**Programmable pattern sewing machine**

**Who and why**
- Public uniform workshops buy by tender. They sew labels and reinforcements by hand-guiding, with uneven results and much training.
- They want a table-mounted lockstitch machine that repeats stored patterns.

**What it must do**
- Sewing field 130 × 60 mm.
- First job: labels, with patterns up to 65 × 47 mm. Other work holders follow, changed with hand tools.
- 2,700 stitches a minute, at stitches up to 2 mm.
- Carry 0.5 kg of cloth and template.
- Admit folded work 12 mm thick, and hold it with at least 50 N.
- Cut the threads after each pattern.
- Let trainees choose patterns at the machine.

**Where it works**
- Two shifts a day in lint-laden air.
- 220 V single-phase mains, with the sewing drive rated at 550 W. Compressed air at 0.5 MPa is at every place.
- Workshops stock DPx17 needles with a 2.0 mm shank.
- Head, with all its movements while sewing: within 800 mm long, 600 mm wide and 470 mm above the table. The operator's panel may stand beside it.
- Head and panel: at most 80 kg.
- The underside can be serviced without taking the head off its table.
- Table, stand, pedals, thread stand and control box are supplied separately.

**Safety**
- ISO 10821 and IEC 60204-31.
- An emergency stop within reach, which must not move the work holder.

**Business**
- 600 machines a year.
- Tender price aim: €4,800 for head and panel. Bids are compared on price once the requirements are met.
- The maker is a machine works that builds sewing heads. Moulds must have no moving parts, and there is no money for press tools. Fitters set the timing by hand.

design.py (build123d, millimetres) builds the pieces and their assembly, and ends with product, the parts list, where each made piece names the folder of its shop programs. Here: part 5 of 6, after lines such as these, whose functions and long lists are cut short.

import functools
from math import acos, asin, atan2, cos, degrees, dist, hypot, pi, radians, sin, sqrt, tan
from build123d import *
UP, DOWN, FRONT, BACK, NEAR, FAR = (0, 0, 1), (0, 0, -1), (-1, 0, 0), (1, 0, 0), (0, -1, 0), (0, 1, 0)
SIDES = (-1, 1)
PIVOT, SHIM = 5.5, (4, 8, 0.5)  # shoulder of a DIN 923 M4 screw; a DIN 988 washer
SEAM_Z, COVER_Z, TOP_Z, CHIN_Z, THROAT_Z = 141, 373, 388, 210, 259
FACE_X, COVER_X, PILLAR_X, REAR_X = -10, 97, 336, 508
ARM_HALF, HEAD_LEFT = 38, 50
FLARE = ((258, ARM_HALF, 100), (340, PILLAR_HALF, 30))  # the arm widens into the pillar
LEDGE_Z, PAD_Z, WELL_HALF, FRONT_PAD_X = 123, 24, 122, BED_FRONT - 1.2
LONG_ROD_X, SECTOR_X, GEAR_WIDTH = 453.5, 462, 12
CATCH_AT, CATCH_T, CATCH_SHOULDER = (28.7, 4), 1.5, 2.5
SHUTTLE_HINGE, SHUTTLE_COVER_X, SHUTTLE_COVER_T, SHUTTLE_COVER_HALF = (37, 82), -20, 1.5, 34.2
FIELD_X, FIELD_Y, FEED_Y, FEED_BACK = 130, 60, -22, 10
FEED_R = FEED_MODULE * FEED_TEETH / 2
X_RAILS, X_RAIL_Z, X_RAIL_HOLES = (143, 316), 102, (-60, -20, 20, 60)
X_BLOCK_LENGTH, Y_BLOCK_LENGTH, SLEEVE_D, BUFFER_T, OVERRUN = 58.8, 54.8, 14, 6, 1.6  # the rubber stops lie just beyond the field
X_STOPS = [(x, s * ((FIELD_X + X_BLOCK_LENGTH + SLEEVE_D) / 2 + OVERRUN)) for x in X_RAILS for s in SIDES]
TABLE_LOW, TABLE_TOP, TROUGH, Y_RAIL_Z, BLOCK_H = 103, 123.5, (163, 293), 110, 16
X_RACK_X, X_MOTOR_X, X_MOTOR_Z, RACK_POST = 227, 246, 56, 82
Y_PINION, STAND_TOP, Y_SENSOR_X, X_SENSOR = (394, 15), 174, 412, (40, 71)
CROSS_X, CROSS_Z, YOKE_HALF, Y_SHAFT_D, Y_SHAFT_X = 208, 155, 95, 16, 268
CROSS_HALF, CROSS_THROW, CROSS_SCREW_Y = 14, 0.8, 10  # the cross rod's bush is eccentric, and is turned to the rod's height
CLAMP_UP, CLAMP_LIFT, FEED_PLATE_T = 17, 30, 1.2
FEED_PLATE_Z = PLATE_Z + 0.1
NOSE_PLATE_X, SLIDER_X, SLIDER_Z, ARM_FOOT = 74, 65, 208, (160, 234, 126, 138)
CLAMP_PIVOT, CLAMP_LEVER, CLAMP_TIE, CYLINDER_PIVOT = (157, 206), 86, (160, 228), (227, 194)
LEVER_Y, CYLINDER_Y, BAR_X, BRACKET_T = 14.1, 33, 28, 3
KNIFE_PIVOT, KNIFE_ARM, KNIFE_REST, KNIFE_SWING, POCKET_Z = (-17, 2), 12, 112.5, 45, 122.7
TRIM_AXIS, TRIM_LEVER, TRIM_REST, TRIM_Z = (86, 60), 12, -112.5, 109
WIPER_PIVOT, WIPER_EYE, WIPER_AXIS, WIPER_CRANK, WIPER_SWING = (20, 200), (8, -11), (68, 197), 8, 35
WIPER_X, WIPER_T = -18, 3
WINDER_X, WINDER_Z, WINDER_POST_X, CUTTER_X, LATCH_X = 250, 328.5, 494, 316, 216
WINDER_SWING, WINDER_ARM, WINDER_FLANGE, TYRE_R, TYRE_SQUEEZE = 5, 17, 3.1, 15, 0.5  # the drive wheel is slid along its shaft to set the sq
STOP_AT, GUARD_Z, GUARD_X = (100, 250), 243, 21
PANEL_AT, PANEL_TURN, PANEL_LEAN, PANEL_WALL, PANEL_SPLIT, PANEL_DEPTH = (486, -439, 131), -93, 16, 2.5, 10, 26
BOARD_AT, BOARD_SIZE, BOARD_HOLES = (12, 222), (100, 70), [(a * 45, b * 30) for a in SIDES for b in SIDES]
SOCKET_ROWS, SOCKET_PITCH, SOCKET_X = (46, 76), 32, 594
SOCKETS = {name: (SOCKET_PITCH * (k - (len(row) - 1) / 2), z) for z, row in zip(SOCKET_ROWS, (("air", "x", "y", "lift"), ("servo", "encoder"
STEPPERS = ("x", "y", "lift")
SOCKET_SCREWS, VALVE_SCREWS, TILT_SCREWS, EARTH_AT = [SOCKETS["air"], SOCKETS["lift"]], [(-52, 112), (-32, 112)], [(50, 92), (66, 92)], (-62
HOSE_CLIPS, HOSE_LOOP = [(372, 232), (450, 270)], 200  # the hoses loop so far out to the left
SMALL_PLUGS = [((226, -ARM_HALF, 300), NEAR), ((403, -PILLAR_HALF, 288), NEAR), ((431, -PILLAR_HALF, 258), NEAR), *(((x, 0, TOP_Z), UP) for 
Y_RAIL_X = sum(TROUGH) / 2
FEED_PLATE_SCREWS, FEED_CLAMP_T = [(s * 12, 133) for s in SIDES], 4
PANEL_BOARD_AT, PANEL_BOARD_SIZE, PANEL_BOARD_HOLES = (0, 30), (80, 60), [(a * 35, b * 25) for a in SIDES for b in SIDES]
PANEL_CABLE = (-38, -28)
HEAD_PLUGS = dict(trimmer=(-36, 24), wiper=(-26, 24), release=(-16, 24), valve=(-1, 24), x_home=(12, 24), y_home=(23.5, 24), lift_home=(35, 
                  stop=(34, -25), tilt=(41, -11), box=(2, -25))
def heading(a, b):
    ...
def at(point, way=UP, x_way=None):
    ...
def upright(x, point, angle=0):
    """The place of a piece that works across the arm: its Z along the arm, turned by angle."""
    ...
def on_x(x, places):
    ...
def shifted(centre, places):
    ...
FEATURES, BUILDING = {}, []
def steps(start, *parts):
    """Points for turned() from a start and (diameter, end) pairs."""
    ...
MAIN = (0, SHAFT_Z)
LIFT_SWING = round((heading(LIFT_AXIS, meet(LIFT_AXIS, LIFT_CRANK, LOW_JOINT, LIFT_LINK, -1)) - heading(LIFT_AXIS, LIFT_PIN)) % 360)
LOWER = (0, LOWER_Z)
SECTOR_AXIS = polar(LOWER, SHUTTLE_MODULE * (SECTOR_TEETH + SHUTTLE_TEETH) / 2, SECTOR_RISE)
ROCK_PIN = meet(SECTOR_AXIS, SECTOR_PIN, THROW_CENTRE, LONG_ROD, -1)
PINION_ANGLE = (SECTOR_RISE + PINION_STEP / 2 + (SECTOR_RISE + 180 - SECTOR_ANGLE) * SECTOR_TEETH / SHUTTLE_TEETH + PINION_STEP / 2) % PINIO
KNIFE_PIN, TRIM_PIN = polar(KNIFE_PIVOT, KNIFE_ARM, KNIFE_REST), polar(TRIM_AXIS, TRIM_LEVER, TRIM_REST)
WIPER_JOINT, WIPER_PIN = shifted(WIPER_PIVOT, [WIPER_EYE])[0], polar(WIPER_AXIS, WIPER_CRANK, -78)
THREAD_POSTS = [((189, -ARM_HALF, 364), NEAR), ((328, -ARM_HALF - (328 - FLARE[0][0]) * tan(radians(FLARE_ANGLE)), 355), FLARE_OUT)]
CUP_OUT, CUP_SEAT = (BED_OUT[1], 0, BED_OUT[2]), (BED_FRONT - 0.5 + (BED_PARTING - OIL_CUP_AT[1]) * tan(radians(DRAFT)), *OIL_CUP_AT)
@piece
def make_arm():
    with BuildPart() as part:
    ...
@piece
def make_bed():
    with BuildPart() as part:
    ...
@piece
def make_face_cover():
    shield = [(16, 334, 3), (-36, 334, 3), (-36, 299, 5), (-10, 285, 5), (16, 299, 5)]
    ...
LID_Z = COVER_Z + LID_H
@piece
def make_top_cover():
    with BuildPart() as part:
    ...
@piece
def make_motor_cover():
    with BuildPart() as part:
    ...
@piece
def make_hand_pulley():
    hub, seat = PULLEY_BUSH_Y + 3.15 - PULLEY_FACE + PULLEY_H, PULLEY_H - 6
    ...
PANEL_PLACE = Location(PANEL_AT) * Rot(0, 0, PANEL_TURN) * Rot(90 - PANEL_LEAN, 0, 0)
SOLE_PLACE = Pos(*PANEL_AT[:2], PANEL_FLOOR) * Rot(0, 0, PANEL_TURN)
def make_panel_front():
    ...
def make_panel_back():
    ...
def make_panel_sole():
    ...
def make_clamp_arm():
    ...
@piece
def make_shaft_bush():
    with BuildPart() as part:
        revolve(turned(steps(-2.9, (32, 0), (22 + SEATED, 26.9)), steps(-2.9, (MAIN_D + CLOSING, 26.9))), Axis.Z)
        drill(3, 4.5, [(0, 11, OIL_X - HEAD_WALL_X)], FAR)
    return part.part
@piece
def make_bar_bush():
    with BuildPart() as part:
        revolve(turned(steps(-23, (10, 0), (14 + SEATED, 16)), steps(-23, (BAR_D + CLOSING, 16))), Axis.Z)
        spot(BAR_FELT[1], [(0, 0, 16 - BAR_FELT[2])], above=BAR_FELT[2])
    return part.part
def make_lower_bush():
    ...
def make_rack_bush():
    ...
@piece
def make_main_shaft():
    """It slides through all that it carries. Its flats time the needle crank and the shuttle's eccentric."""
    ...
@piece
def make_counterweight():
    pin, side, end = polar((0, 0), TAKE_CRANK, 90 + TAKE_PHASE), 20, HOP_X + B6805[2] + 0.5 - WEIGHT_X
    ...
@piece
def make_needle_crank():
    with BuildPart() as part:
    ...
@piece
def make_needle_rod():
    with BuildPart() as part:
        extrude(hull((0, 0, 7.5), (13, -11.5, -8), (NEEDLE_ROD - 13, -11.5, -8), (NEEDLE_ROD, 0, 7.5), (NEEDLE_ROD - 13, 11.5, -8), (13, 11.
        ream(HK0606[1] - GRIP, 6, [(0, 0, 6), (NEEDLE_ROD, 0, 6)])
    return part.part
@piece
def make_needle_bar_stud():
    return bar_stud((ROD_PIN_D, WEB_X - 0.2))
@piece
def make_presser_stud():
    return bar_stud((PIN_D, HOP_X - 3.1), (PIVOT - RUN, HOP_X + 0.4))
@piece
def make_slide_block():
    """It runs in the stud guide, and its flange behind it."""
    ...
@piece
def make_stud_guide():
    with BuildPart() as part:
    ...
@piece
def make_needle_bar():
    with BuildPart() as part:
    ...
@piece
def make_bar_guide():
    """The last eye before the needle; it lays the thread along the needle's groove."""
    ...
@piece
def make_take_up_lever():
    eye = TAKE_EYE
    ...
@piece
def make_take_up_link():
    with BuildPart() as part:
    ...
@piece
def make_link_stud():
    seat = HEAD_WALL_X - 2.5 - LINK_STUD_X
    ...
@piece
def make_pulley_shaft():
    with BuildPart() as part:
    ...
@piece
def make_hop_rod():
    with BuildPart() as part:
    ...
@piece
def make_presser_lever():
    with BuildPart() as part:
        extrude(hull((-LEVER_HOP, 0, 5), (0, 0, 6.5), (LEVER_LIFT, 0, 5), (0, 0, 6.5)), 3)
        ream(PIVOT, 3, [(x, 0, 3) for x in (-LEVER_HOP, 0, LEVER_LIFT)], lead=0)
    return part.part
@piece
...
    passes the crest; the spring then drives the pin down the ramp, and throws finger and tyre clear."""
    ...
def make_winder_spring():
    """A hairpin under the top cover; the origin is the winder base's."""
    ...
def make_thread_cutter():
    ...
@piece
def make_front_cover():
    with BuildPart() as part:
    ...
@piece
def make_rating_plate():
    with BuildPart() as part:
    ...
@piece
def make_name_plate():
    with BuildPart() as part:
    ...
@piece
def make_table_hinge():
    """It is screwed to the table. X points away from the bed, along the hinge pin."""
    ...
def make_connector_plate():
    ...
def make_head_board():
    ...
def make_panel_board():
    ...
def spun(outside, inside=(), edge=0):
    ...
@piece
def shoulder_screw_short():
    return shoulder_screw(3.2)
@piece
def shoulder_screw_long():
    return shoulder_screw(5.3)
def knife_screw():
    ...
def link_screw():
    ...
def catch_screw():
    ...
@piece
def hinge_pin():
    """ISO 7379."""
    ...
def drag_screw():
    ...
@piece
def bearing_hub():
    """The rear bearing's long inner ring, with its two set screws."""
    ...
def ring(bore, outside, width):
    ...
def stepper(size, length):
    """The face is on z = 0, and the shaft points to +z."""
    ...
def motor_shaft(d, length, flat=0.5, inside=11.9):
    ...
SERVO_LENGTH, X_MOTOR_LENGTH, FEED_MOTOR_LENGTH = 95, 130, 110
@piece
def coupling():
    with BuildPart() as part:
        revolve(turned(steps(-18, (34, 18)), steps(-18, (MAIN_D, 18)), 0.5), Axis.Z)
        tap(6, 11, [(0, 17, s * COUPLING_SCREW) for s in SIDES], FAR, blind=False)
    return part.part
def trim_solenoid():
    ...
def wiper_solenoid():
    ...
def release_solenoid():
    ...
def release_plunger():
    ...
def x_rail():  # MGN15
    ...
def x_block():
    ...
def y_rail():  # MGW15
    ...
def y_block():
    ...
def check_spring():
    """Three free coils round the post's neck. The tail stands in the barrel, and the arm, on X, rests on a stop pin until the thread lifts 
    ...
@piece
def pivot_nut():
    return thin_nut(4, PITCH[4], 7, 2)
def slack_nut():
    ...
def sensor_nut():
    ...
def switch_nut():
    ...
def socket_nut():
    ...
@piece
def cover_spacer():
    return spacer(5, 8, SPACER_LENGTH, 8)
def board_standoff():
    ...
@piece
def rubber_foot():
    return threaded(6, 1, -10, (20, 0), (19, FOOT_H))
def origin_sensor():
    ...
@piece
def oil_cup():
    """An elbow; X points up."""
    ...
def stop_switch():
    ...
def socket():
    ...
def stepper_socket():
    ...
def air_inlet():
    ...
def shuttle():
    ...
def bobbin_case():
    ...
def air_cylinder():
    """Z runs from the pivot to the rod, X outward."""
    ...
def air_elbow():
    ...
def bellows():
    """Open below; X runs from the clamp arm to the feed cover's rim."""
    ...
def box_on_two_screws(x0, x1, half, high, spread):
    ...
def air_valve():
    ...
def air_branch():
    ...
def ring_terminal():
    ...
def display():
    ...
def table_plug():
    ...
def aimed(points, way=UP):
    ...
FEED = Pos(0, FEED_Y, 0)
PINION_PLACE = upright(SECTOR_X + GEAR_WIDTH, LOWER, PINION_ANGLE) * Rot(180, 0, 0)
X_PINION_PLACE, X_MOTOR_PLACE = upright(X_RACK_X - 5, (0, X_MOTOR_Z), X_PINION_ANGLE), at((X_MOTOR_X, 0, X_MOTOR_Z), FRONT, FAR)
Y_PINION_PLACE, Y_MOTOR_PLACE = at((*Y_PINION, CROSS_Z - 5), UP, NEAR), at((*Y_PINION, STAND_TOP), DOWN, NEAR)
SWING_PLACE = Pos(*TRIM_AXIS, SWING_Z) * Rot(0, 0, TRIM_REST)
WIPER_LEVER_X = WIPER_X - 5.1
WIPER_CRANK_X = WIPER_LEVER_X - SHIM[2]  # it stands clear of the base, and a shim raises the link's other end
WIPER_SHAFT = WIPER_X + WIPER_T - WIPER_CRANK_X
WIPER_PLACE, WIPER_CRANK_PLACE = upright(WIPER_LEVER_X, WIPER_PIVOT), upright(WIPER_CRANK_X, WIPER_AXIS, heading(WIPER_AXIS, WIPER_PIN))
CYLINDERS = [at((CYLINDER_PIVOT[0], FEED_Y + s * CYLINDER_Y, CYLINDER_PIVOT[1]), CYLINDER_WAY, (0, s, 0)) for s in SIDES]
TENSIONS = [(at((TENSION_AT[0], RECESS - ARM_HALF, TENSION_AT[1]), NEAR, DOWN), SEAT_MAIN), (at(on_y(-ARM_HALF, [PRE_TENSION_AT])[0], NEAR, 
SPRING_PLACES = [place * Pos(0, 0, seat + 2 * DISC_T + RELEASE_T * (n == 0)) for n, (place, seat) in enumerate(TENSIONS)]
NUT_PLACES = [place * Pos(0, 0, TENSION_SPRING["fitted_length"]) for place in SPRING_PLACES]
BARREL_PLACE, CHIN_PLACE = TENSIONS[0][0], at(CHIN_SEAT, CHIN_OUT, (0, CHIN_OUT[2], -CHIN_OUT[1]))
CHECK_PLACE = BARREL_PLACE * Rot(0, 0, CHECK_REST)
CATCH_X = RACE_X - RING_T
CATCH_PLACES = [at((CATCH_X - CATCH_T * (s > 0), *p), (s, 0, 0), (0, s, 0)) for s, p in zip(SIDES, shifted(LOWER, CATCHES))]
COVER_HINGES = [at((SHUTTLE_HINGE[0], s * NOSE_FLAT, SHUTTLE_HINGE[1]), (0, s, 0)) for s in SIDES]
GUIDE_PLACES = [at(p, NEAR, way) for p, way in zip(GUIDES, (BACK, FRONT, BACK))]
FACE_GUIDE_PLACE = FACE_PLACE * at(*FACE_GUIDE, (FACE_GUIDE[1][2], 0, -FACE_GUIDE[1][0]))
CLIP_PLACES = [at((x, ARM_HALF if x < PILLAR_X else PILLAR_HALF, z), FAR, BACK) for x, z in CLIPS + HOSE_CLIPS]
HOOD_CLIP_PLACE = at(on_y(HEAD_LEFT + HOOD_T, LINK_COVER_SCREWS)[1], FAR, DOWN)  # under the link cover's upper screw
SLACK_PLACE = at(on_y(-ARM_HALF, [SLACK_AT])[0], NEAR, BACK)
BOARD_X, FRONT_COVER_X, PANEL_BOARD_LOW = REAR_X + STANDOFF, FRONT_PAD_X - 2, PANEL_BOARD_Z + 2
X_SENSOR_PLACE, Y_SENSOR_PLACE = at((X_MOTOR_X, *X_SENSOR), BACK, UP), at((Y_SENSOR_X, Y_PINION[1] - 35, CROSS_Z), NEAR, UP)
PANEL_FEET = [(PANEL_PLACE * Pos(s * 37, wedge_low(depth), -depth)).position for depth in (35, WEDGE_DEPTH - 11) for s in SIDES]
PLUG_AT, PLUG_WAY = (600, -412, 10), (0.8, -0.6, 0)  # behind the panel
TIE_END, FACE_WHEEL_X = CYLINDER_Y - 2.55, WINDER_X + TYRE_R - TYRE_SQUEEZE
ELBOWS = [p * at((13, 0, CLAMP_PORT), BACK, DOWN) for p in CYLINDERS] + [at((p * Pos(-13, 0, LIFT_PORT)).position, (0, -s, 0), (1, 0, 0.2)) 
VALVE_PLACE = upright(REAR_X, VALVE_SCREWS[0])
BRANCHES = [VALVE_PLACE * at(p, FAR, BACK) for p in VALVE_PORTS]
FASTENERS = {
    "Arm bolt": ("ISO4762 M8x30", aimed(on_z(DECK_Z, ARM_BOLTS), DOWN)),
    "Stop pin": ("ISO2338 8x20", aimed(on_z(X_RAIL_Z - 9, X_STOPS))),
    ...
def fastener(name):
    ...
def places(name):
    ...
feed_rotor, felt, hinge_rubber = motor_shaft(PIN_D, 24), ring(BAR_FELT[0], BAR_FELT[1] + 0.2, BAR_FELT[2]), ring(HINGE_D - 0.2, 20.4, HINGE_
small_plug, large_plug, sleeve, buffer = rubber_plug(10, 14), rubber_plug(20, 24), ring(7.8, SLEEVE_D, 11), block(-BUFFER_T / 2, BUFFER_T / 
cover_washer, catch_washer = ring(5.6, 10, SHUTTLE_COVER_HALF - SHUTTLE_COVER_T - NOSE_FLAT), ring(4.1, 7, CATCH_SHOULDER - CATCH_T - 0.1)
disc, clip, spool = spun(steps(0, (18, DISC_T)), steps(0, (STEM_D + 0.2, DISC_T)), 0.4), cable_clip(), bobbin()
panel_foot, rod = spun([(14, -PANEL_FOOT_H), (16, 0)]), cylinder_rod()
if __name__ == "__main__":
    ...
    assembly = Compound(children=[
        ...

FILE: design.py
        upright(LONG_ROD_X, ROCK_PIN) * make_rock_pin(),  # Rock pin-1
        upright(SECTOR_X, SECTOR_AXIS) * make_sector_stud(),  # Sector stud-1
        PINION_PLACE * make_shuttle_pinion(),  # Shuttle pinion-1
        upright(DRIVER_X, LOWER, PINION_ANGLE) * make_lower_shaft(),  # Lower shaft-1
        upright(LOWER_BUSH_X, LOWER) * make_lower_bush(),  # Lower bush-1
        upright(SECTOR_X + GEAR_WIDTH + 0.1, LOWER) * make_lower_bush(),  # Lower bush-2
        upright(LOWER_BUSH_X + 34.1, LOWER, -90) * make_thrust_collar(),  # Thrust collar-1
        upright(0, LOWER) * make_shuttle_driver(),  # Shuttle driver-1
        upright(0, LOWER) * make_shuttle_race(),  # Shuttle race-1
        upright(RACE_BACK, LOWER) * make_race_shim(),  # Race shim-1
        upright(CATCH_X, LOWER) * make_race_ring(),  # Race ring-1
        *[p * make_ring_catch() for p in CATCH_PLACES],  # Ring catch
        *[p * catch_washer for p in aimed(on_x(CATCH_X - CATCH_T, shifted(LOWER, CATCHES)), FRONT)],  # Catch wave washer
        *[p * catch_screw() for p in aimed(on_x(RACE_FRONT, shifted(LOWER, CATCHES)), FRONT)],  # Catch screw
        upright(SHUTTLE_COVER_X, (0, 0)) * make_shuttle_cover(),  # Shuttle cover-1
        *[p * cover_washer for p in COVER_HINGES],  # Cover wave washer
        upright(0, LOWER) * shuttle(),  # Shuttle-1
        upright(0, LOWER) * bobbin_case(),  # Bobbin case-1
        upright(-13, LOWER) * spool,  # Bobbin-1

        Location() * make_throat_plate(),  # Throat plate-1
        Pos(0, 0, POCKET_Z) * make_needle_hole_guide(),  # Needle hole guide-1
        at((0, 0, POCKET_Z - 0.5), UP, FAR) * make_fixed_knife(),  # Fixed knife-1
        Pos(*KNIFE_PIVOT, KNIFE_Z) * make_moving_knife(),  # Moving knife-1
        Pos(*KNIFE_PIVOT, POCKET_Z - SHIM[2]) * ring(*SHIM),  # Knife washer-1
        at((*KNIFE_PIVOT, POCKET_Z), DOWN) * knife_screw(),  # Knife hinge screw-1
        Pos(*KNIFE_PIN, KNIFE_Z) * make_knife_pin(),  # Knife pin-1
        Pos(*TRIM_PIN, SWING_Z) * link_screw(),  # Link hinge screw-1
        Pos(*KNIFE_PIN, KNIFE_Z - 1.3) * make_knife_link(),  # Knife link-1
        SWING_PLACE * make_swing_lever(),  # Swing lever-1
        Pos(*TRIM_AXIS, TRIM_Z) * make_solenoid_plate(),  # Solenoid plate-1
        Pos(*TRIM_AXIS, TRIM_Z) * trim_solenoid(),  # Trimmer solenoid-1
        Pos(*TRIM_AXIS, TRIM_Z) * Rot(0, 0, TRIM_REST + 180) * motor_shaft(6, SWING_Z - TRIM_Z),  # Trimmer armature-1

        at((0, HEAD_LEFT, 0), FAR, BACK) * make_wiper_base(),  # Wiper base-1
        WIPER_PLACE * make_wiper_lever(),  # Wiper lever-1
        WIPER_CRANK_PLACE * make_wiper_crank(),  # Wiper crank-1
        upright(WIPER_CRANK_X, WIPER_JOINT) * ring(*SHIM),  # Wiper shim-1
        upright(WIPER_CRANK_X - 3.1, WIPER_JOINT, heading(WIPER_JOINT, WIPER_PIN)) * make_wiper_link(),  # Wiper link-1
        Pos(WIPER_LEVER_X + 2.5, *shifted(WIPER_PIVOT, [WIRE_AT])[0]) * make_wiper_wire(),  # Wiper wire-1
        at((WIPER_X + WIPER_T, *WIPER_AXIS), FRONT, FAR) * wiper_solenoid(),  # Wiper solenoid-1
        WIPER_CRANK_PLACE * Pos(0, 0, WIPER_SHAFT) * Rot(0, 180, 0) * motor_shaft(4, WIPER_SHAFT),  # Wiper armature-1

        *[at((x, 0, X_RAIL_Z), UP, FAR) * x_rail() for x in X_RAILS],  # X rail
        *[at((x, FEED_Y, X_RAIL_Z), UP, FAR) * x_block() for x in X_RAILS],  # X block
        *[Pos(*p, X_RAIL_Z) * sleeve for p in X_STOPS],  # Stop sleeve
        *[Pos(x - s * BUFFER_T / 2, FEED_Y, Y_RAIL_Z) * buffer for x, s in zip(TROUGH, SIDES)],  # Y buffer
        FEED * make_x_table(),  # X table-1
        at((X_RACK_X, FEED_Y, X_MOTOR_Z + FEED_R), FRONT, FAR) * make_x_rack(),  # X rack-1
        *[Pos(X_RACK_X, FEED_Y + s * RACK_POST, X_RACK_LOW + 12) * make_rack_post() for s in SIDES],  # Rack post
        *[p * make_feed_pinion() for p in (X_PINION_PLACE, Y_PINION_PLACE)],  # Feed pinion
        X_MOTOR_PLACE * stepper(60, X_MOTOR_LENGTH),  # X motor-1
        X_PINION_PLACE * Pos(0, 0, 24) * Rot(180, 0, 0) * feed_rotor,  # X rotor-1
        Y_MOTOR_PLACE * stepper(60, FEED_MOTOR_LENGTH),  # Feed motor-1
        Y_PINION_PLACE * Pos(0, 0, 24) * Rot(180, 0, 0) * feed_rotor,  # Feed rotor-1
        Pos(X_MOTOR_X, 0, PAD_Z) * make_x_motor_bracket(),  # X motor bracket-1
        X_SENSOR_PLACE * Pos(0, 0, 21) * origin_sensor(),  # Origin sensor-1
        Y_SENSOR_PLACE * Pos(0, 0, 23) * origin_sensor(),  # Origin sensor-2
        *[p * sensor_nut() for p in (X_SENSOR_PLACE, Y_SENSOR_PLACE)],  # Sensor nut
        FEED * make_feed_cover(),  # Feed cover-1
        FEED * bellows(),  # Bellows-1
        Pos(Y_RAIL_X, FEED_Y, Y_RAIL_Z) * y_rail(),  # Y rail-1
        Pos(CROSS_X, FEED_Y, Y_RAIL_Z) * y_block(),  # Y block-1
        Pos(*Y_PINION, SEAM_Z) * make_motor_stand(),  # Motor stand-1
        upright(Y_PINION[0], (0, CROSS_Z)) * make_y_rack_shaft(),  # Y rack shaft-1
        *[upright(x, (0, CROSS_Z)) * make_rack_bush() for x in (BELLOWS_END, REAR_X - 23)],  # Rack bush
        Pos(CROSS_X, 0, CROSS_Z) * make_yoke(),  # Yoke-1
        at((CROSS_X, 0, CROSS_Z), FAR) * make_cross_rod(),  # Cross rod-1

        FEED * make_clamp_arm(),  # Clamp arm-1
        at((CROSS_X - CROSS_THROW, FEED_Y - CROSS_HALF, CROSS_Z), FAR, BACK) * make_cross_bush(),  # Cross bush-1
        Pos(0, FEED_Y, FEED_PLATE_Z) * make_feed_plate(),  # Feed plate-1
        upright(ARM_FOOT[0] - FEED_PLATE_T - FEED_CLAMP_T, (FEED_Y, 0)) * make_feed_plate_clamp(),  # Feed plate clamp-1
        *[at((CLAMP_PIVOT[0], FEED_Y + y, CLAMP_PIVOT[1]), NEAR, BACK) * make_clamp_lever() for y in (-LEVER_Y, LEVER_Y + 5)],  # Clamp lever
        *[at((x, FEED_Y, z), FAR) * make_lever_tie() for x, z in (CLAMP_TIE, CYLINDER_PIVOT)],  # Lever tie
        *[p * air_cylinder() for p in CYLINDERS],  # Air cylinder
        *[p * rod for p in CYLINDERS],  # Cylinder rod
        *[p * air_elbow() for p in ELBOWS],  # Air elbow
        upright(SLIDER_X, (FEED_Y, 0)) * make_clamp_slider(),  # Clamp slider-1
        *[at((NOSE_PLATE_X, FEED_Y, 195), FRONT, (0, s, 0)) * make_gib() for s in SIDES],  # Gib
        FEED * make_frame_bracket(),  # Frame bracket-1
        FEED * FRAME_PLACE * Pos(BAR_X, 0, 3) * make_frame_bar(),  # Frame bar-1
        FEED * FRAME_PLACE * make_clamp_frame(),  # Clamp frame-1

        BARREL_PLACE * make_tension_post(),  # Tension post-1
        BARREL_PLACE * release_solenoid(),  # Release solenoid-1
        BARREL_PLACE * release_plunger(),  # Release plunger-1
        SPRING_PLACES[0] * Pos(0, 0, -RELEASE_T) * make_release_washer(),  # Release washer-1
        TENSIONS[1][0] * make_pre_tension_post(),  # Pre-tension post-1
        TENSIONS[2][0] * make_winder_post(),  # Winder post-1
        *[p * Pos(0, 0, seat + k * DISC_T) * disc for p, seat in TENSIONS for k in (0, 1)],  # Tension disc
        *[p * make_tension_spring() for p in SPRING_PLACES],  # Tension spring
        NUT_PLACES[0] * make_tension_knob(),  # Tension knob-1
        *[p * make_tension_nut() for p in NUT_PLACES[1:]],  # Tension nut
        *[p * at((STEM_D / 2 + 4, 0, DRAG_Z), BACK) * drag_screw() for p in NUT_PLACES],  # Drag screw
        CHECK_PLACE * check_spring(),  # Check spring-1
        *[at(p, way, (-way[1], way[0], 0)) * make_thread_post() for p, way in THREAD_POSTS],  # Thread post
        *[p * make_thread_guide() for p in GUIDE_PLACES],  # Thread guide
        FACE_GUIDE_PLACE * make_face_guide(),  # Face guide-1
        CHIN_PLACE * make_chin_guide(),  # Chin guide-1
        SLACK_PLACE * make_slack_guide(),  # Slack guide-1
        SLACK_PLACE * slack_nut(),  # Slack guide nut-1
        Pos(WINDER_X, 0, LID_Z) * make_winder_base(),  # Winder base-1
        Pos(WINDER_X, 0, LID_Z) * make_winder_spring(),  # Winder spring-1
        Pos(WINDER_X, 0, LID_Z) * make_winder_spindle(),  # Winder spindle-1
        at((WINDER_X, 0, WINDER_Z), UP, NEAR) * make_winder_wheel(),  # Winder wheel-1
        Pos(WINDER_X, 0, WINDER_Z) * Solid.make_torus(TYRE_R - 1.5, 1.5),  # Winder tyre-1
        Pos(WINDER_X, 0, LID_Z + BOBBIN_RING_Z) * Solid.make_torus(2.75, 0.5),  # Bobbin ring-1
        at((FACE_WHEEL_X, *MAIN), BACK, UP) * make_winder_drive_wheel(),  # Winder drive wheel-1
        Pos(WINDER_X, 0, LID_Z + 10) * spool,  # Bobbin-2
        Pos(LATCH_X, 0, LID_Z) * make_winder_latch(),  # Winder latch-1
        Pos(CUTTER_X, 0, LID_Z) * make_thread_cutter(),  # Thread cutter-1

        Location() * make_connector_plate(),  # Connector plate-1
        upright(SOCKET_X, SOCKETS["x"]) * stepper_socket(),  # X socket-1
        upright(SOCKET_X, SOCKETS["y"]) * stepper_socket(),  # Y socket-1
        upright(SOCKET_X, SOCKETS["lift"]) * stepper_socket(),  # Lift socket-1
        *[upright(SOCKET_X - 5, SOCKETS[name]) * switch_nut() for name in STEPPERS],  # Stepper socket nut
        upright(SOCKET_X, SOCKETS["servo"]) * socket(),  # Servo socket-1
        upright(SOCKET_X, SOCKETS["encoder"]) * socket(),  # Encoder socket-1
        upright(SOCKET_X, SOCKETS["head"]) * socket(),  # Head socket-1
        upright(SOCKET_X, SOCKETS["air"]) * air_inlet(),  # Air inlet-1
        *[upright(SOCKET_X - 5, p) * socket_nut() for name, p in SOCKETS.items() if name not in STEPPERS],  # Socket nut
        upright(WIPER_X + WIPER_T, STOP_AT) * switch_nut(),  # Switch nut-1
        at((WIPER_X, *STOP_AT), FRONT) * stop_switch(),  # Stop switch-1
        VALVE_PLACE * air_valve(),  # Air valve-1
        *[p * air_branch() for p in BRANCHES],  # Air branch
        upright(REAR_X, TILT_SCREWS[0]) * box_on_two_screws(-4, 20, 6, 7, TILT_SCREWS[1][0] - TILT_SCREWS[0][0]),  # Tilt switch-1
        upright(REAR_X, EARTH_AT) * ring_terminal(),  # Earth terminal-1
        upright(REAR_X + 0.8, EARTH_AT) * ring(4.3, 8, 0.5),  # Toothed washer-1
        *[p * clip for p in (*CLIP_PLACES, HOOD_CLIP_PLACE)],  # Cable clip
        *[at(p, BACK) * board_standoff() for p in on_x(REAR_X, shifted(BOARD_AT, BOARD_HOLES))],  # Board standoff
        upright(BOARD_X, BOARD_AT) * make_head_board(),  # Head board-1
        PANEL_PLACE * make_panel_front(),  # Panel front-1
        PANEL_PLACE * make_panel_back(),  # Panel back-1
        SOLE_PLACE * make_panel_sole(),  # Panel sole-1
        PANEL_PLACE * display(),  # Touch display-1
        PANEL_PLACE * Pos(*PANEL_BOARD_AT, PANEL_BOARD_LOW) * make_panel_board(),  # Panel board-1
        PANEL_PLACE * Pos(*PANEL_CABLE, -PANEL_DEPTH) * spun(steps(-2, (16, 0), (12.2, PANEL_WALL), (15, PANEL_WALL + 1.5)), steps(-2, (7, PANEL_WALL + 1.5))),  # Panel grommet-1
        *[Pos(p) * panel_foot for p in PANEL_FEET],  # Panel foot
        at(PLUG_AT, PLUG_WAY) * table_plug(),  # Panel plug-1

        *[p * fastener("Arm bolt") for p in places("Arm bolt")],  # Arm bolt
        *[p * fastener("Stop pin") for p in places("Stop pin")],  # Stop pin
        *[p * fastener("Arm dowel") for p in places("Arm dowel")],  # Arm dowel
        *[p * fastener("Servo screw") for p in places("Servo screw")],  # Servo screw
        *[p * fastener("Top cover screw") for p in places("Top cover screw")],  # Top cover screw
        *[p * fastener("Face cover screw") for p in places("Face cover screw")],  # Face cover screw
        *[p * fastener("Motor cover screw") for p in places("Motor cover screw")],  # Motor cover screw
        *[p * fastener("Front cover screw") for p in places("Front cover screw")],  # Front cover screw
        *[p * fastener("Side cover screw") for p in places("Side cover screw")],  # Side cover screw
        *[p * fastener("Link cover screw") for p in places("Link cover screw")],  # Link cover screw
        *[p * fastener("Rating plate screw") for p in places("Rating plate screw")],  # Rating plate screw
        *[p * fastener("Work plate screw") for p in places("Work plate screw")],  # Work plate screw
        *[p * fastener("Throat plate screw") for p in places("Throat plate screw")],  # Throat plate screw
        *[p * fastener("Guard plate screw") for p in places("Guard plate screw")],  # Guard plate screw
        *[p * fastener("Take-up guard screw") for p in places("Take-up guard screw")],  # Take-up guard screw

        *[p * fastener("Thread guide screw") for p in places("Thread guide screw")],  # Thread guide screw
        *[p * fastener("Stud guide screw") for p in places("Stud guide screw")],  # Stud guide screw
        *[p * fastener("Link joint screw, thread lock") for p in places("Link joint screw, thread lock")],  # Link joint screw, thread lock
        *[p * fastener("Link pivot screw, thread lock") for p in places("Link pivot screw, thread lock")],  # Link pivot screw, thread lock
        *[p * fastener("Bearing set screw, thread lock") for p in places("Bearing set screw, thread lock")],  # Bearing set screw, thread lock
        *[p * fastener("Check spring stop") for p in places("Check spring stop")],  # Check spring stop
        *[p * fastener("Counterweight set screw, thread lock") for p in places("Counterweight set screw, thread lock")],  # Counterweight set screw, thread lock
        *[p * fastener("Coupling set screw, thread lock") for p in places("Coupling set screw, thread lock")],  # Coupling set screw, thread lock
        *[p * fastener("Crank set screw, thread lock") for p in places("Crank set screw, thread lock")],  # Crank set screw, thread lock
        *[p * fastener("Eccentric set screw, thread lock") for p in places("Eccentric set screw, thread lock")],  # Eccentric set screw, thread lock
        *[p * fastener("Drive wheel set screw, thread lock") for p in places("Drive wheel set screw, thread lock")],  # Drive wheel set screw, thread lock
        *[p * fastener("Mitre gear pin") for p in places("Mitre gear pin")],  # Mitre gear pin
        *[p * fastener("Hand pulley washer") for p in places("Hand pulley washer")],  # Hand pulley washer
        *[p * fastener("Hand pulley screw") for p in places("Hand pulley screw")],  # Hand pulley screw
        *[p * fastener("Stud set screw, thread lock") for p in places("Stud set screw, thread lock")],  # Stud set screw, thread lock
        *[p * fastener("Needle set screw") for p in places("Needle set screw")],  # Needle set screw
        *[p * fastener("Presser foot set screw") for p in places("Presser foot set screw")],  # Presser foot set screw
        *[p * fastener("Lift crank set screw, thread lock") for p in places("Lift crank set screw, thread lock")],  # Lift crank set screw, thread lock
        *[p * fastener("Lift motor screw") for p in places("Lift motor screw")],  # Lift motor screw
        *[p * fastener("Lift bracket screw") for p in places("Lift bracket screw")],  # Lift bracket screw
        *[p * fastener("Lift sensor screw") for p in places("Lift sensor screw")],  # Lift sensor screw
        *[p * fastener("Rock pin clip") for p in places("Rock pin clip")],  # Rock pin clip
        *[p * fastener("Sector clip") for p in places("Sector clip")],  # Sector clip
        *[p * fastener("Pinion pin") for p in places("Pinion pin")],  # Pinion pin
        *[p * fastener("Collar set screw, thread lock") for p in places("Collar set screw, thread lock")],  # Collar set screw, thread lock
        *[p * fastener("Driver clamp screw, thread lock") for p in places("Driver clamp screw, thread lock")],  # Driver clamp screw, thread lock
        *[p * fastener("Race screw") for p in places("Race screw")],  # Race screw
        *[p * fastener("Fixed knife washer") for p in places("Fixed knife washer")],  # Fixed knife washer
        *[p * fastener("Fixed knife screw, thread lock") for p in places("Fixed knife screw, thread lock")],  # Fixed knife screw, thread lock
        *[p * fastener("Swing lever set screw, thread lock") for p in places("Swing lever set screw, thread lock")],  # Swing lever set screw, thread lock
        *[p * fastener("Solenoid plate screw") for p in places("Solenoid plate screw")],  # Solenoid plate screw
        *[p * fastener("Trimmer solenoid screw") for p in places("Trimmer solenoid screw")],  # Trimmer solenoid screw
        *[p * fastener("Wiper base screw") for p in places("Wiper base screw")],  # Wiper base screw
        *[p * fastener("Wiper solenoid screw") for p in places("Wiper solenoid screw")],  # Wiper solenoid screw
        *[p * fastener("Wiper crank set screw, thread lock") for p in places("Wiper crank set screw, thread lock")],  # Wiper crank set screw, thread lock
        *[p * fastener("Wiper wire set screw") for p in places("Wiper wire set screw")],  # Wiper wire set screw
        *[p * fastener("X rail screw") for p in places("X rail screw")],  # X rail screw
        *[p * fastener("X block screw, thread lock") for p in places("X block screw, thread lock")],  # X block screw, thread lock
        *[p * fastener("X rack screw") for p in places("X rack screw")],  # X rack screw
        *[p * fastener("X motor screw") for p in places("X motor screw")],  # X motor screw
        *[p * fastener("X bracket screw, thread lock") for p in places("X bracket screw, thread lock")],  # X bracket screw, thread lock
        *[p * fastener("Feed pinion set screw, thread lock") for p in places("Feed pinion set screw, thread lock")],  # Feed pinion set screw, thread lock
        *[p * fastener("Y rail screw") for p in places("Y rail screw")],  # Y rail screw
        *[p * fastener("Y block screw, thread lock") for p in places("Y block screw, thread lock")],  # Y block screw, thread lock
        *[p * fastener("Y motor screw") for p in places("Y motor screw")],  # Y motor screw
        *[p * fastener("Motor stand screw") for p in places("Motor stand screw")],  # Motor stand screw
        *[p * fastener("Cross rod set screw, thread lock") for p in places("Cross rod set screw, thread lock")],  # Cross rod set screw, thread lock
        *[p * fastener("Yoke set screw, thread lock") for p in places("Yoke set screw, thread lock")],  # Yoke set screw, thread lock
        *[p * fastener("Cross bush set screw, thread lock") for p in places("Cross bush set screw, thread lock")],  # Cross bush set screw, thread lock
        *[p * fastener("Feed cover screw, thread lock") for p in places("Feed cover screw, thread lock")],  # Feed cover screw, thread lock
        *[p * fastener("Feed plate screw, thread lock") for p in places("Feed plate screw, thread lock")],  # Feed plate screw, thread lock
        *[p * fastener("Lever pin") for p in places("Lever pin")],  # Lever pin
        *[p * fastener("Gib screw") for p in places("Gib screw")],  # Gib screw
        *[p * fastener("Slider screw") for p in places("Slider screw")],  # Slider screw
        *[p * fastener("Frame bar screw, thread lock") for p in places("Frame bar screw, thread lock")],  # Frame bar screw, thread lock
        *[p * fastener("Clamp frame screw, thread lock") for p in places("Clamp frame screw, thread lock")],  # Clamp frame screw, thread lock
        *[p * fastener("Winder fitting screw") for p in places("Winder fitting screw")],  # Winder fitting screw
        *[p * fastener("Trip pin") for p in places("Trip pin")],  # Trip pin
        *[p * fastener("Winder wheel set screw, thread lock") for p in places("Winder wheel set screw, thread lock")],  # Winder wheel set screw, thread lock
        *[p * fastener("Connector plate screw") for p in places("Connector plate screw")],  # Connector plate screw
        *[p * fastener("Earth screw") for p in places("Earth screw")],  # Earth screw
        *[p * fastener("Head board screw") for p in places("Head board screw")],  # Head board screw
        *[p * fastener("Valve screw") for p in places("Valve screw")],  # Valve screw
        *[p * fastener("Tilt switch screw") for p in places("Tilt switch screw")],  # Tilt switch screw
        *[p * fastener("Cable clip screw") for p in places("Cable clip screw")],  # Cable clip screw
        *[p * fastener("Panel screw") for p in places("Panel screw")],  # Panel screw
        *[p * fastener("Panel board screw") for p in places("Panel board screw")],  # Panel board screw
    ])

    IRON, CAST_ALU, ALU, BRONZE, SHEET, STAINLESS = "cast iron", "aluminium A356", "aluminium 6061-T6", "phosphor bronze", "steel DC01", "stainless steel 304"
    PLATE, C45, CASE, FREE, TOOL = "mild steel S235", "steel C45", "case-hardening steel 16MnCr5", "free-cutting steel 11SMnPb30", "tool steel O1"
    WHITE, BLACK, BRIGHT, NICKEL, ZINC = "white paint", "blackened steel", "steel", "nickel", "zinc steel"
    MADE = {
        (IRON, WHITE): ["Bed", "Arm"],
        (CAST_ALU, WHITE): ["Face cover", "Top cover"],
        (CAST_ALU, "grey paint"): ["Clamp arm"],
        ("ABS", "light grey plastic"): ["Motor cover"],
        ("ABS", "white plastic"): ["Hand pulley", "Panel front", "Panel back"],
        ("aluminium 5052-H32", "aluminium"): ["Feed cover", "Shuttle cover", "Name plate"],
        ("sintered bronze", "bronze"): ["Shaft bush", "Bar bush", "Lower bush", "Rack bush", "Slide block"],
        (BRONZE, "bronze"): ["Cross bush"],
        (ALU, "aluminium"): ["X table", "Motor stand", "Yoke", "Needle rod", "Rack post", "Guard post", "Winder base", "Winder wheel", "Winder drive wheel"],
        (C45, BRIGHT): ["Main shaft", "Lower shaft", "Needle bar", "Presser bar", "Pulley shaft", "Cross rod", "Y rack shaft", "Presser stud", "Link stud",
                        "Lever tie", "Needle hole guide", "Shuttle race", "Shuttle driver", "Race ring", "Winder spindle", "Throat plate"],
        (C45, BLACK): ["Counterweight", "Take-up lever", "Take-up link", "Stud guide", "Presser lever", "Lift link", "Lift crank", "Eccentric", "Sector", "Shuttle pinion",
                       "Feed pinion", "X rack", "Swing lever", "Knife link", "Wiper lever", "Wiper crank", "Wiper link", "Clamp lever", "Clamp slider", "Gib",
                       "Hop rod", "Long rod", "Ring catch", "Feed plate clamp"],
        (C45, NICKEL): ["Presser foot", "Frame bar", "Clamp frame", "Winder latch"],
        (CASE, BRIGHT): ["Sector stud", "Rock pin", "Needle bar stud"],
        (CASE, BLACK): ["Needle crank"],
        (TOOL, BRIGHT): ["Moving knife", "Fixed knife"],
        (FREE, BLACK): ["Presser adjuster", "Adjuster nut", "Thrust collar", "Pre-tension post"],
        (FREE, NICKEL): ["Tension post", "Winder post", "Tension knob", "Tension nut", "Thread post"],
        (STAINLESS, "stainless steel"): ["Work plate", "Feed plate", "Race shim", "Side cover", "Frame bracket", "Thread guide", "Face guide", "Slack guide", "Wiper wire", "Rating plate",
                                         "Bar guide", "Chin guide", "Release washer"],
        ("stainless steel 420", "stainless steel"): ["Thread cutter"],
        (SHEET, WHITE): ["Front cover", "Link cover"],
        (PLATE, WHITE): ["Take-up guard"],
        (SHEET, BLACK): ["Guard plate"],
        (PLATE, BLACK): ["Wiper base"],
        (PLATE, ZINC): ["Lift bracket", "X motor bracket", "Table hinge", "Panel sole"],
        (SHEET, ZINC): ["Solenoid plate", "Connector plate"],
        ("spring steel", BRIGHT): ["Presser spring", "Tension spring", "Winder spring"],
        ("FR4", "green plastic"): ["Head board", "Panel board"],
    }

    SPRINGY = {name: {"flexible": True} for name in ("Fixed knife", "Winder spring")}

    def folder(name):
        return name.lower().replace(" ", "_").replace("-", "_")

    def with_threads(entry, function):
        return {**entry, "threads": FEATURES[function]["threads"]} if FEATURES.get(function, {}).get("threads") else entry

    def bought(what, finish, grams, function=None, **more):
        return with_threads({"bought": what, "finish": finish, "grams": grams, **more}, function)

    def some(name, *numbers):
        return [f"{name}-{n}" for n in numbers]

    def every(*names):
        """All copies of these fasteners, or the first of any other piece."""
        return [copy for name in names for copy in some(name, *range(1, len(places(name)) + 1 if name in FASTENERS else 2))]

    def put(copies, way=UP, travel=40, **more):
        return {"put": every(copies) if isinstance(copies, str) else copies, "from": list(way), "travel": travel, **more}

    def led(copies, *path):
        return {"put": every(copies) if isinstance(copies, str) else copies, "path": [list(p) for p in path]}

    def way_of(place):
        return [round(v, 4) for v in Plane(place).z_dir]

    def drive_in(name, *numbers, travel=50, **more):
        """Fasteners go in along their own axis."""
        numbers = numbers or range(1, len(places(name)) + 1)
        return put(some(name, *numbers), way_of(places(name)[numbers[0] - 1]), travel, **more)

    def group(name, first, *steps):
        return {"group": name, "steps": [{"put": every(first) if isinstance(first, str) else first}, *steps]}

    def hinge(name, on, at, axis=BACK, moves=None, **more):
        return {"name": name, "type": "hinge", "on": on, "moves": moves or name, "at": list(at), "axis": list(axis), **more}

    def slide(name, on, at, axis, moves=None, **more):
        return {**hinge(name, on, at, axis, moves, **more), "type": "slide"}

    def pin(first, second, at, axis=BACK, **more):
        return {"between": [first, second], "at": list(at), "axis": list(axis), **more}

    def bores(position, *points):
        return [{"at": list(p), "size": "H7", "position": position} for p in points]

    def flats(place, *points):
        return [{"at": list(p), "place": place} for p in points]

    def on_carriage(point):
        return point[0], FEED_Y, point[1]

    def cable(d, *through, finish="black rubber"):
        return {"d": d, "finish": finish, "through": [[p[2] if len(p) > 2 else "frame", list(p[0]), list(p[1])] for p in through]}

    def wick(rise, *through):
        return cable(2.8, ((CUP_SEAT[0] + 9, CUP_SEAT[1], CUP_SEAT[2] + rise), BACK), *through, finish="white fabric")

    def to_socket(name):
        y, z = SOCKETS[name]
        return ((SOCKET_X - 32, y, z + 24), DOWN), ((SOCKET_X - 9, y, z), BACK)

    def to_board(plug, x=BOARD_X + 22):
        """A lead rises in front of the head board, and turns into its plug."""
        y, z = shifted(BOARD_AT, [HEAD_PLUGS[plug]])[0]
        return ((x, y, z - 13), UP), ((BOARD_X + 8.6, y, z), FRONT)

    def along_arm(dy, dz):
        """Through the clips on the arm's left side, and in at the motor cover's notch."""
        first, second, third = ((p * Pos(0, 12 - dz, 6.5 + dy)).position for p in CLIP_PLACES[:3])
        return [(p, BACK) for p in (first, second, (FLARE[1][0], third.Y + 3, third.Z), third, (REAR_X - 20, third.Y, third.Z))]

    def over_hood(side):
        """Up through the clip on the head and over the link cover, out of the clamp's way, then down between arm and lift motor."""
        clip, top = (HOOD_CLIP_PLACE * Pos(0, 12, 6.5 + 1.9 * side)).position, HOOD_AT[2] + HOOD_HALF + 4
        return [*((clip + (0, 0, 6 * s), UP) for s in SIDES), ((HOOD_AT[0], clip.Y, top), BACK), ((COVER_X - 12, clip.Y, top), BACK), ((135, clip.Y - 11, 318), (0.4, 0, -1))]

    def in_panel(x, y, z, way):
        place = PANEL_PLACE * at((x, y, z), way)
        return place.position, way_of(place)

    def hose(n):
        """From an elbow, across the clamp arm's tail and round a free loop on the left, through two clips and the motor cover's notch, to a branch on the valve."""
        elbow, side = ELBOWS[n] * at((14, 0, 8), BACK), n % 2
        across, up = SIDES[side] * 2.05, SIDES[n // 2] * 2.05  # its place in the bundle
        first, second = ((p * Pos(0, 12 - up, 6.5 + across)).position for p in CLIP_PLACES[3:])
        end = (BRANCHES[n // 2] * Pos(SIDES[side] * 4.5, 0, 20)).position
        return cable(4, (elbow.position, way_of(elbow), f"cylinder {side + 1}"), ((258 - across, FEED_Y + 78, 205 + up), FAR, "carriage"),
                     ((292, HOSE_LOOP + across, first.Z), BACK), ((332 + across, 130, first.Z), NEAR), (first, BACK), (second, BACK), ((REAR_X - 22, second.Y, 268 + up), (1, 0, 0.2)),
                     ((REAR_X + 16, 62, 268 + 2.5 * up + across), (0.5, -1, 0)), ((REAR_X + 42, 45 - 5 * n, 250), DOWN), ((REAR_X + 42, 30 - 5 * n, 196), (0, -0.3, -1)), ((REAR_X + 22, end.Y + 6, 168), (-1, -1, -0.8)), (end, DOWN), finish="white plastic")

    SERVO = "AC servo motor 220 V 550 W 3000 rpm 1.8 N m with encoder and thermal protector, 80 mm flange"
    X_MOTOR, RELEASER = "closed-loop stepper NEMA 24, 80 V 5 A 4.5 N m with encoder", "push solenoid 16 x 15 with pin, 24 V 0.5 A, 12 N over 0.7 mm"
    FEED_MOTOR, LIFT_MOTOR = "closed-loop stepper NEMA 24, 48 V 5 A 4 N m with encoder", "closed-loop stepper NEMA 23, 48 V 3 A 1.2 N m with encoder"
    REAR_INSERT = "sealed insert ball bearing 15 x 40 x 12, cylindrical outside, with an inner ring 22 long for two set screws"
    TRIMMER, WIPER = "rotary solenoid 24 V 1.5 A, 45 degrees, 0.4 N m with return spring and stops", "rotary solenoid 24 V 0.6 A, 35 degrees, 0.05 N m with return spring and stops"
    CYLINDER, HOOK = "double-acting air cylinder, bore 20, with a stroke stop", "large semi-rotary shuttle with bobbin case"
    X_GUIDE, Y_GUIDE, RUBBER = "linear guide MGN15H, rail and block", "linear guide MGW15C, rail and block", {"material": "rubber NBR"}
    BOUGHT = {
        "Servo": bought(SERVO, "black paint", 2850), "Servo rotor": bought(SERVO, BRIGHT, 50),
        "X motor": bought(X_MOTOR, "black paint", 2050), "X rotor": bought(X_MOTOR, BRIGHT, 14),
        "Release solenoid": bought(RELEASER, ZINC, 16), "Release plunger": bought(RELEASER, BRIGHT, 3),
        "Feed motor": bought(FEED_MOTOR, "black paint", 1790), "Feed rotor": bought(FEED_MOTOR, BRIGHT, 14),
        "Lift motor": bought(LIFT_MOTOR, "black paint", 770), "Lift rotor": bought(LIFT_MOTOR, BRIGHT, 12),
        "Trimmer solenoid": bought(TRIMMER, ZINC, 350, "trim_solenoid"), "Trimmer armature": bought(TRIMMER, BRIGHT, 5),
        "Wiper solenoid": bought(WIPER, BLACK, 55, "wiper_solenoid"), "Wiper armature": bought(WIPER, BRIGHT, 2),
        "Air cylinder": bought(CYLINDER, "aluminium", 65, "air_cylinder"), "Cylinder rod": bought(CYLINDER, "chrome", 30),
        "Shuttle": bought(HOOK, BRIGHT, 22), "Bobbin case": bought(HOOK, BRIGHT, 8),
        "X rail": bought(X_GUIDE, BRIGHT, 220), "X block": bought(X_GUIDE, BRIGHT, 92, "x_block"),
        "Y rail": bought(Y_GUIDE, BRIGHT, 365), "Y block": bought(Y_GUIDE, BRIGHT, 143, "y_block"),
        "Main bearing inner ring": bought(REAR_INSERT, BRIGHT, 40, "bearing_hub"), "Main bearing outer ring": bought(REAR_INSERT, BRIGHT, 60),
        **{f"{name} bearing {side} ring": {"bought": f"BEARING {size}"} for name, size in (("Hop", 6805), ("Link", 695)) for side in ("inner", "outer")},
        "Pulley gear": bought("stock acetal mitre gear, module 1.25, 24 teeth, bore 15, with a pin hole", "white plastic", 6, material="acetal (POM)"),
        "Bar felt": bought("felt ring 7 x 11 x 5, soaked in grease", "white fabric", 0.2, material="felt"), "Gear felt": bought("felt rod 8 x 46", "white fabric", 0.8, material="felt"),
        "Link shim": bought("shim washer DIN 988 5 x 10 x 0.5", BRIGHT, 0.2), "Catch screw": bought("shoulder screw DIN 923 M3 x 2.5 with locking patch", BLACK, 1, "catch_screw"),
        "Catch wave washer": bought("wave spring washer 4.1 x 7, 15 N at 0.9 high", BRIGHT, 0.05), "Cover wave washer": bought("wave spring washer 5.6 x 10, 40 N at 1.7 high", BRIGHT, 0.2),
        "Hinge pin": bought("shoulder screw ISO 7379 10 x 20, M8", BLACK, 27, "hinge_pin"), "Hinge rubber": bought("rubber bush 10 x 20 x 17", "black rubber", 5, **RUBBER),
        "Lift sensor": bought("inductive proximity home switch 8 x 8 x 23, 24 V NPN", "black plastic", 4), "Lead grommet": bought("rubber grommet 8 x 4.5, for 4 mm plate", "black rubber", 0.3, **RUBBER),
        "Rod bearing inner ring": bought("ball bearing 6810-2RS, 50 x 65 x 7", BRIGHT, 22), "Rod bearing outer ring": bought("ball bearing 6810-2RS, 50 x 65 x 7", BRIGHT, 30),
        "Needle rod bearing": bought("needle roller bearing HK0606, 6 x 10 x 6", BRIGHT, 1.5), "Lever bearing": bought("needle roller bearing HK0808, 8 x 12 x 8", BRIGHT, 2.7),
        "Sector bearing": bought("needle roller bearing HK1212, 12 x 18 x 12", BRIGHT, 9), "Mitre gear": bought("stock steel mitre gear, module 1.25, 24 teeth, bore 15, with a pin hole", BLACK, 32),
        "Coupling": bought("set screw coupling 15 x 15, 34 x 36, 12 N m", "aluminium", 70, "coupling"),
        "Short shoulder screw": bought("shoulder screw DIN 923 M4 x 3 with locking patch", BLACK, 2, "shoulder_screw_short"),
        "Long shoulder screw": bought("shoulder screw DIN 923 M4 x 5 with locking patch", BRIGHT, 2.5, "shoulder_screw_long"),
        "Knife hinge screw": bought("hinge screw M3, shoulder 4 x 1.54, with locking patch", BLACK, 0.6, "knife_screw"), "Knife washer": bought("shim washer DIN 988 4 x 8 x 0.5, picked to set the knife", BRIGHT, 0.2),
        "Wiper shim": bought("shim washer DIN 988 4 x 8 x 0.5", BRIGHT, 0.2),
        "Link hinge screw": bought("hinge screw M3, shoulder 4 x 1.4, with locking patch", BLACK, 0.7, "link_screw"), "Pivot lock nut": {"bought": "ISO4035 M4"},
        "Drag screw": bought("nylon set screw M3 x 4", "black plastic", 0.03, "drag_screw", material="PA6"), "Check spring": bought("thread take-up torsion spring, 0.5 thick, 3 coils of 14, 0.3 N at rest", BRIGHT, 0.3, flexible=True),
        "Bobbin ring": {"bought": "ORING 4.5x1"}, "Slack guide nut": {"bought": "ISO4032 M2"},
        "Needle": bought("sewing machine needle DPx17, size 110", "chrome", 0.6), "Bobbin": bought("aluminium bobbin 25.5 x 10.5", "aluminium", 2.5),
        "Tension disc": bought("tension disc 18 x 6.2", "chrome", 2), "Winder tyre": {"bought": "ORING 24x3"},
        "Rubber foot": bought("rubber buffer 20 x 7 with M6 stud", "black rubber", 9, "rubber_foot"),
        "Small plug": bought("rubber plug 10", "black rubber", 0.7, **RUBBER), "Large plug": bought("rubber plug 20", "black rubber", 2.5, **RUBBER),
        "Face plug": bought("rubber plug 10, head 18", "black rubber", 1.2, **RUBBER), "Needle bar cap": bought("hollow rubber plug 14", "black rubber", 1.5, **RUBBER),
        "Stop sleeve": bought("rubber sleeve 8 x 14 x 11", "black rubber", 1.5, **RUBBER), "Y buffer": bought("self-adhesive rubber pad 50 x 13 x 6", "black rubber", 5, **RUBBER),
        "Large grommet": bought("rubber grommet 24 x 20", "black rubber", 2, **RUBBER), "Small grommet": bought("rubber grommet 8 x 4.5", "black rubber", 0.5, **RUBBER),
        "Panel foot": bought("self-adhesive rubber foot 16 x 7", "grey rubber", 2, **RUBBER), "Panel grommet": bought("strain relief grommet 12 x 7", "black rubber", 1, **RUBBER),
        "Bellows": bought("flat fabric bellows 112 x 14, 12 folds", "black fabric", 25, material="fabric"),
        "Oil cup": bought("elbow wick oil cup M8 with spring lid", NICKEL, 20, "oil_cup"),
        "Cover spacer": bought("hexagon spacer M5 x 100", ZINC, 42, "cover_spacer"), "Board standoff": bought("hexagon spacer M3 x 8", "brass", 1.6, "board_standoff"),
        "Origin sensor": bought("inductive proximity home switch M8, 24 V NPN", NICKEL, 12, "origin_sensor"), "Sensor nut": {"bought": "ISO4035 M8x1"},
        "Stop switch": bought("emergency stop button M16, two normally closed contacts, 24 V 3 A", "light grey plastic", 18, "stop_switch"),
        "Servo socket": bought("circular socket M12, S-coded, 3 poles and earth, 630 V 12 A", NICKEL, 14, "socket"), "Stepper socket nut": bought("panel nut M16x1", NICKEL, 2.5, "switch_nut"),
        **{f"{axis} socket": bought(f"circular socket GX16, {poles} poles, 125 V 5 A", NICKEL, 14, "stepper_socket") for axis, poles in (("X", 10), ("Y", 9), ("Lift", 8))},  # no plug fits another's socket
        "Encoder socket": bought("circular socket M12, A-coded, 8 poles", NICKEL, 14, "socket"), "Head socket": bought("circular socket M12, A-coded, 17 poles, 30 V 1.5 A each", NICKEL, 14, "socket"),
        "Air branch": bought("push-in Y fitting M5 for two 4 mm hoses", "black plastic", 6, "air_branch"), "Air inlet": bought("bulkhead push-in fitting M12 for 4 mm hose", NICKEL, 16, "air_inlet"),
        "Switch nut": bought("panel nut M16x1", NICKEL, 2.5, "switch_nut"), "Socket nut": bought("panel nut M12x1", NICKEL, 2, "socket_nut"),
        "Panel plug": bought("keyed circular plug M12, 4 poles", "black plastic", 25), "Air elbow": bought("push-in elbow M5 for 4 mm hose with throttle", "black plastic", 5, "air_elbow"),
        "Air valve": bought("5/2 double-solenoid air valve 24 V 3 W, detented, with silencers", "aluminium", 75, "air_valve"), "Tilt switch": bought("tilt switch 24 V 0.1 A", "black plastic", 6),
        "Earth terminal": bought("ring terminal M4", "tin", 0.7), "Toothed washer": bought("toothed lock washer DIN 6797 M4", ZINC, 0.1), "Cable clip": bought("nylon P-clip 10", "black plastic", 1),
        "Touch display": bought("7 inch serial touch display module 5 V 2.5 W", "black plastic", 230),
    }

    DOWN_AT = {"clamp lift": -CLAMP_UP}
    SEWING = {**DOWN_AT, "presser lift": LIFT_SWING}
    MM_A_DEGREE = radians(FEED_R)
    X_RANGE, Y_RANGE = [s * (FIELD_X / 2 + OVERRUN) - FEED_Y for s in SIDES], [-FEED_BACK - OVERRUN, FIELD_Y - FEED_BACK + OVERRUN]
    PRESSED = [
        *[("Arm", "Shaft bush", n) for n in (1, 2)], *[("Arm", "Bar bush", n) for n in (1, 2, 3)], *[("Arm", "Rack bush", n) for n in (1, 2)],
        *[("Bed", "Lower bush", n) for n in (1, 2)], *[("Bed", "Arm dowel", n) for n in (1, 2)], ("Bed", "Sector stud", 1),
        ("Arm", "Link stud", 1), ("Arm", "Main bearing outer ring", 1), ("Counterweight", "Hop bearing inner ring", 1), ("Hop rod", "Hop bearing outer ring", 1),
        ("Take-up lever", "Link bearing outer ring", 1), ("Take-up link", "Link bearing outer ring", 2), ("Bed", "Gear felt", 1),
        ("Tension post", "Check spring stop", 1), ("Winder base", "Trip pin", 1), ("Lift bracket", "Lead grommet", 1),
        ("Main shaft", "Mitre gear pin", 1), ("Pulley shaft", "Mitre gear pin", 2), ("Lower shaft", "Pinion pin", 1), ("Sector", "Rock pin", 1),
        ("Eccentric", "Rod bearing inner ring", 1), ("Long rod", "Rod bearing outer ring", 1), ("Throat plate", "Needle hole guide", 1),
        *[("Needle rod", "Needle rod bearing", n) for n in (1, 2)], ("Take-up lever", "Lever bearing", 1), ("Long rod", "Lever bearing", 2), ("Sector", "Sector bearing", 1),
        *[("Bed", "Stop pin", n) for n in range(1, 5)], ("Arm", "Large grommet", 1), ("Bed", "Large grommet", 2), ("Bed", "Small grommet", 1),
        ("Clamp arm", "Lever pin", 1), ("Clamp arm", "Lever tie", 2),
        *[("Lever tie", "Clamp lever", n) for n in (1, 2)],
        ("Winder wheel", "Winder tyre", 1), ("Winder spindle", "Bobbin ring", 1), ("Bobbin ring", "Bobbin", 2),  # O-rings stretched into grooves; the bobbin is pushed over its ring by hand
        *[("Arm", "Small plug", n + 1) for n in range(len(SMALL_PLUGS))], *[("Arm" if n < 3 else "Bed", "Large plug", n) for n in range(1, 5)],
        ("Face cover", "Face plug", 1), ("Arm", "Needle bar cap", 1), ("Panel back", "Panel grommet", 1),
    ]
    PANEL_OUT = Vector(way_of(PANEL_PLACE))

    def tension_steps(n, post, nut):
        way = way_of(TENSIONS[n - 1][0])
        return [put(post, way, 20), *[put("Check spring", way)] * (n == 1), *(put(some("Tension disc", k), way) for k in (2 * n - 1, 2 * n)), *[put("Release washer", way)] * (n == 1), put(some("Tension spring", n), way), put([nut], way),
                put(some("Drag screw", n), way_of(NUT_PLACES[n - 1] * at((0, 0, 0), BACK)), 12)]

    def pinion_steps(n):
        way = way_of((X_PINION_PLACE, Y_PINION_PLACE)[n - 1])
        return [put(some("Feed pinion", n), [-w for w in way], 30), *(drive_in("Feed pinion set screw, thread lock", k, travel=10) for k in (2 * n - 1, 2 * n))]

    product = {
        "name": "Programmable pattern sewing machine",
        "yearly": 600,
        "pieces": {
            **{name: with_threads({"folder": folder(name), "material": material, "finish": finish, **SPRINGY.get(name, {})}, "make_" + folder(name)) for (material, finish), names in MADE.items() for name in names},
            "Knife pin": {"folder": "knife_pin", "material": STAINLESS, "finish": "stainless steel", "set": True},
            **BOUGHT, **{name: {"bought": what} for name, (what, _) in FASTENERS.items()},
        },
        "bodies": {
            "frame": every("Bed"),  # with all that no body lists; of these, the bobbin turns in its case, the tension discs float on their stems and the check spring swings
            "main shaft": every("Main shaft", "Servo rotor", "Coupling", "Main bearing inner ring", "Hop bearing inner ring", "Rod bearing inner ring", "Mitre gear", "Counterweight", "Needle crank", "Eccentric", "Winder drive wheel",
                                "Counterweight set screw, thread lock", "Coupling set screw, thread lock", "Crank set screw, thread lock", "Eccentric set screw, thread lock", "Drive wheel set screw, thread lock", "Bearing set screw, thread lock") + some("Mitre gear pin", 1),
            "hand pulley": every("Hand pulley", "Pulley shaft", "Hand pulley washer", "Hand pulley screw", "Pulley gear") + some("Mitre gear pin", 2),
            "needle rod": every("Needle rod") + some("Needle rod bearing", 1, 2),
            "needle bar": every("Needle bar", "Needle bar stud", "Bar guide", "Needle", "Needle set screw") + some("Stud set screw, thread lock", 1),
            "take-up lever": every("Take-up lever", "Lever bearing", "Link bearing outer ring"),
            "take-up link": every("Take-up link", "Link bearing inner ring", "Link shim", "Link joint screw, thread lock") + some("Link bearing outer ring", 2),
            "hop rod": every("Hop rod", "Hop bearing outer ring") + some("Short shoulder screw", 2),
            "presser": every("Presser bar", "Presser stud", "Presser foot", "Presser foot set screw") + some("Stud set screw, thread lock", 2),
            **{f"block {n}": some("Slide block", n) for n in (1, 2)},
            "presser lever": every("Presser lever"),
            "lift link": every("Lift link", "Pivot lock nut") + some("Short shoulder screw", 3),
            "lift crank": every("Lift crank", "Lift rotor", "Lift crank set screw, thread lock") + some("Short shoulder screw", 4),
            "long rod": every("Long rod", "Rod bearing outer ring") + some("Lever bearing", 2),
            "sector": every("Sector", "Sector bearing", "Rock pin", "Rock pin clip"),
            "lower shaft": every("Lower shaft", "Shuttle pinion", "Pinion pin", "Thrust collar", "Collar set screw, thread lock", "Shuttle driver", "Driver clamp screw, thread lock"),
            "shuttle": every("Shuttle"),
            "shuttle cover": every("Shuttle cover"),
            **{f"catch {n}": some("Ring catch", n) for n in (1, 2)},

            "release plunger": every("Release plunger"),
            "release washer": every("Release washer"),
            "winder latch": every("Winder latch"),
            "winder swing": every("Winder base", "Trip pin"),
            "winder": every("Winder spindle", "Winder wheel", "Winder tyre", "Bobbin ring", "Winder wheel set screw, thread lock") + some("Bobbin", 2),
            "swing lever": every("Swing lever", "Trimmer armature", "Swing lever set screw, thread lock", "Link hinge screw"),
            "knife link": every("Knife link"),
            "moving knife": every("Moving knife", "Knife pin"),
            "wiper crank": every("Wiper crank", "Wiper armature", "Wiper crank set screw, thread lock") + some("Short shoulder screw", 6),
            "wiper link": every("Wiper link"),
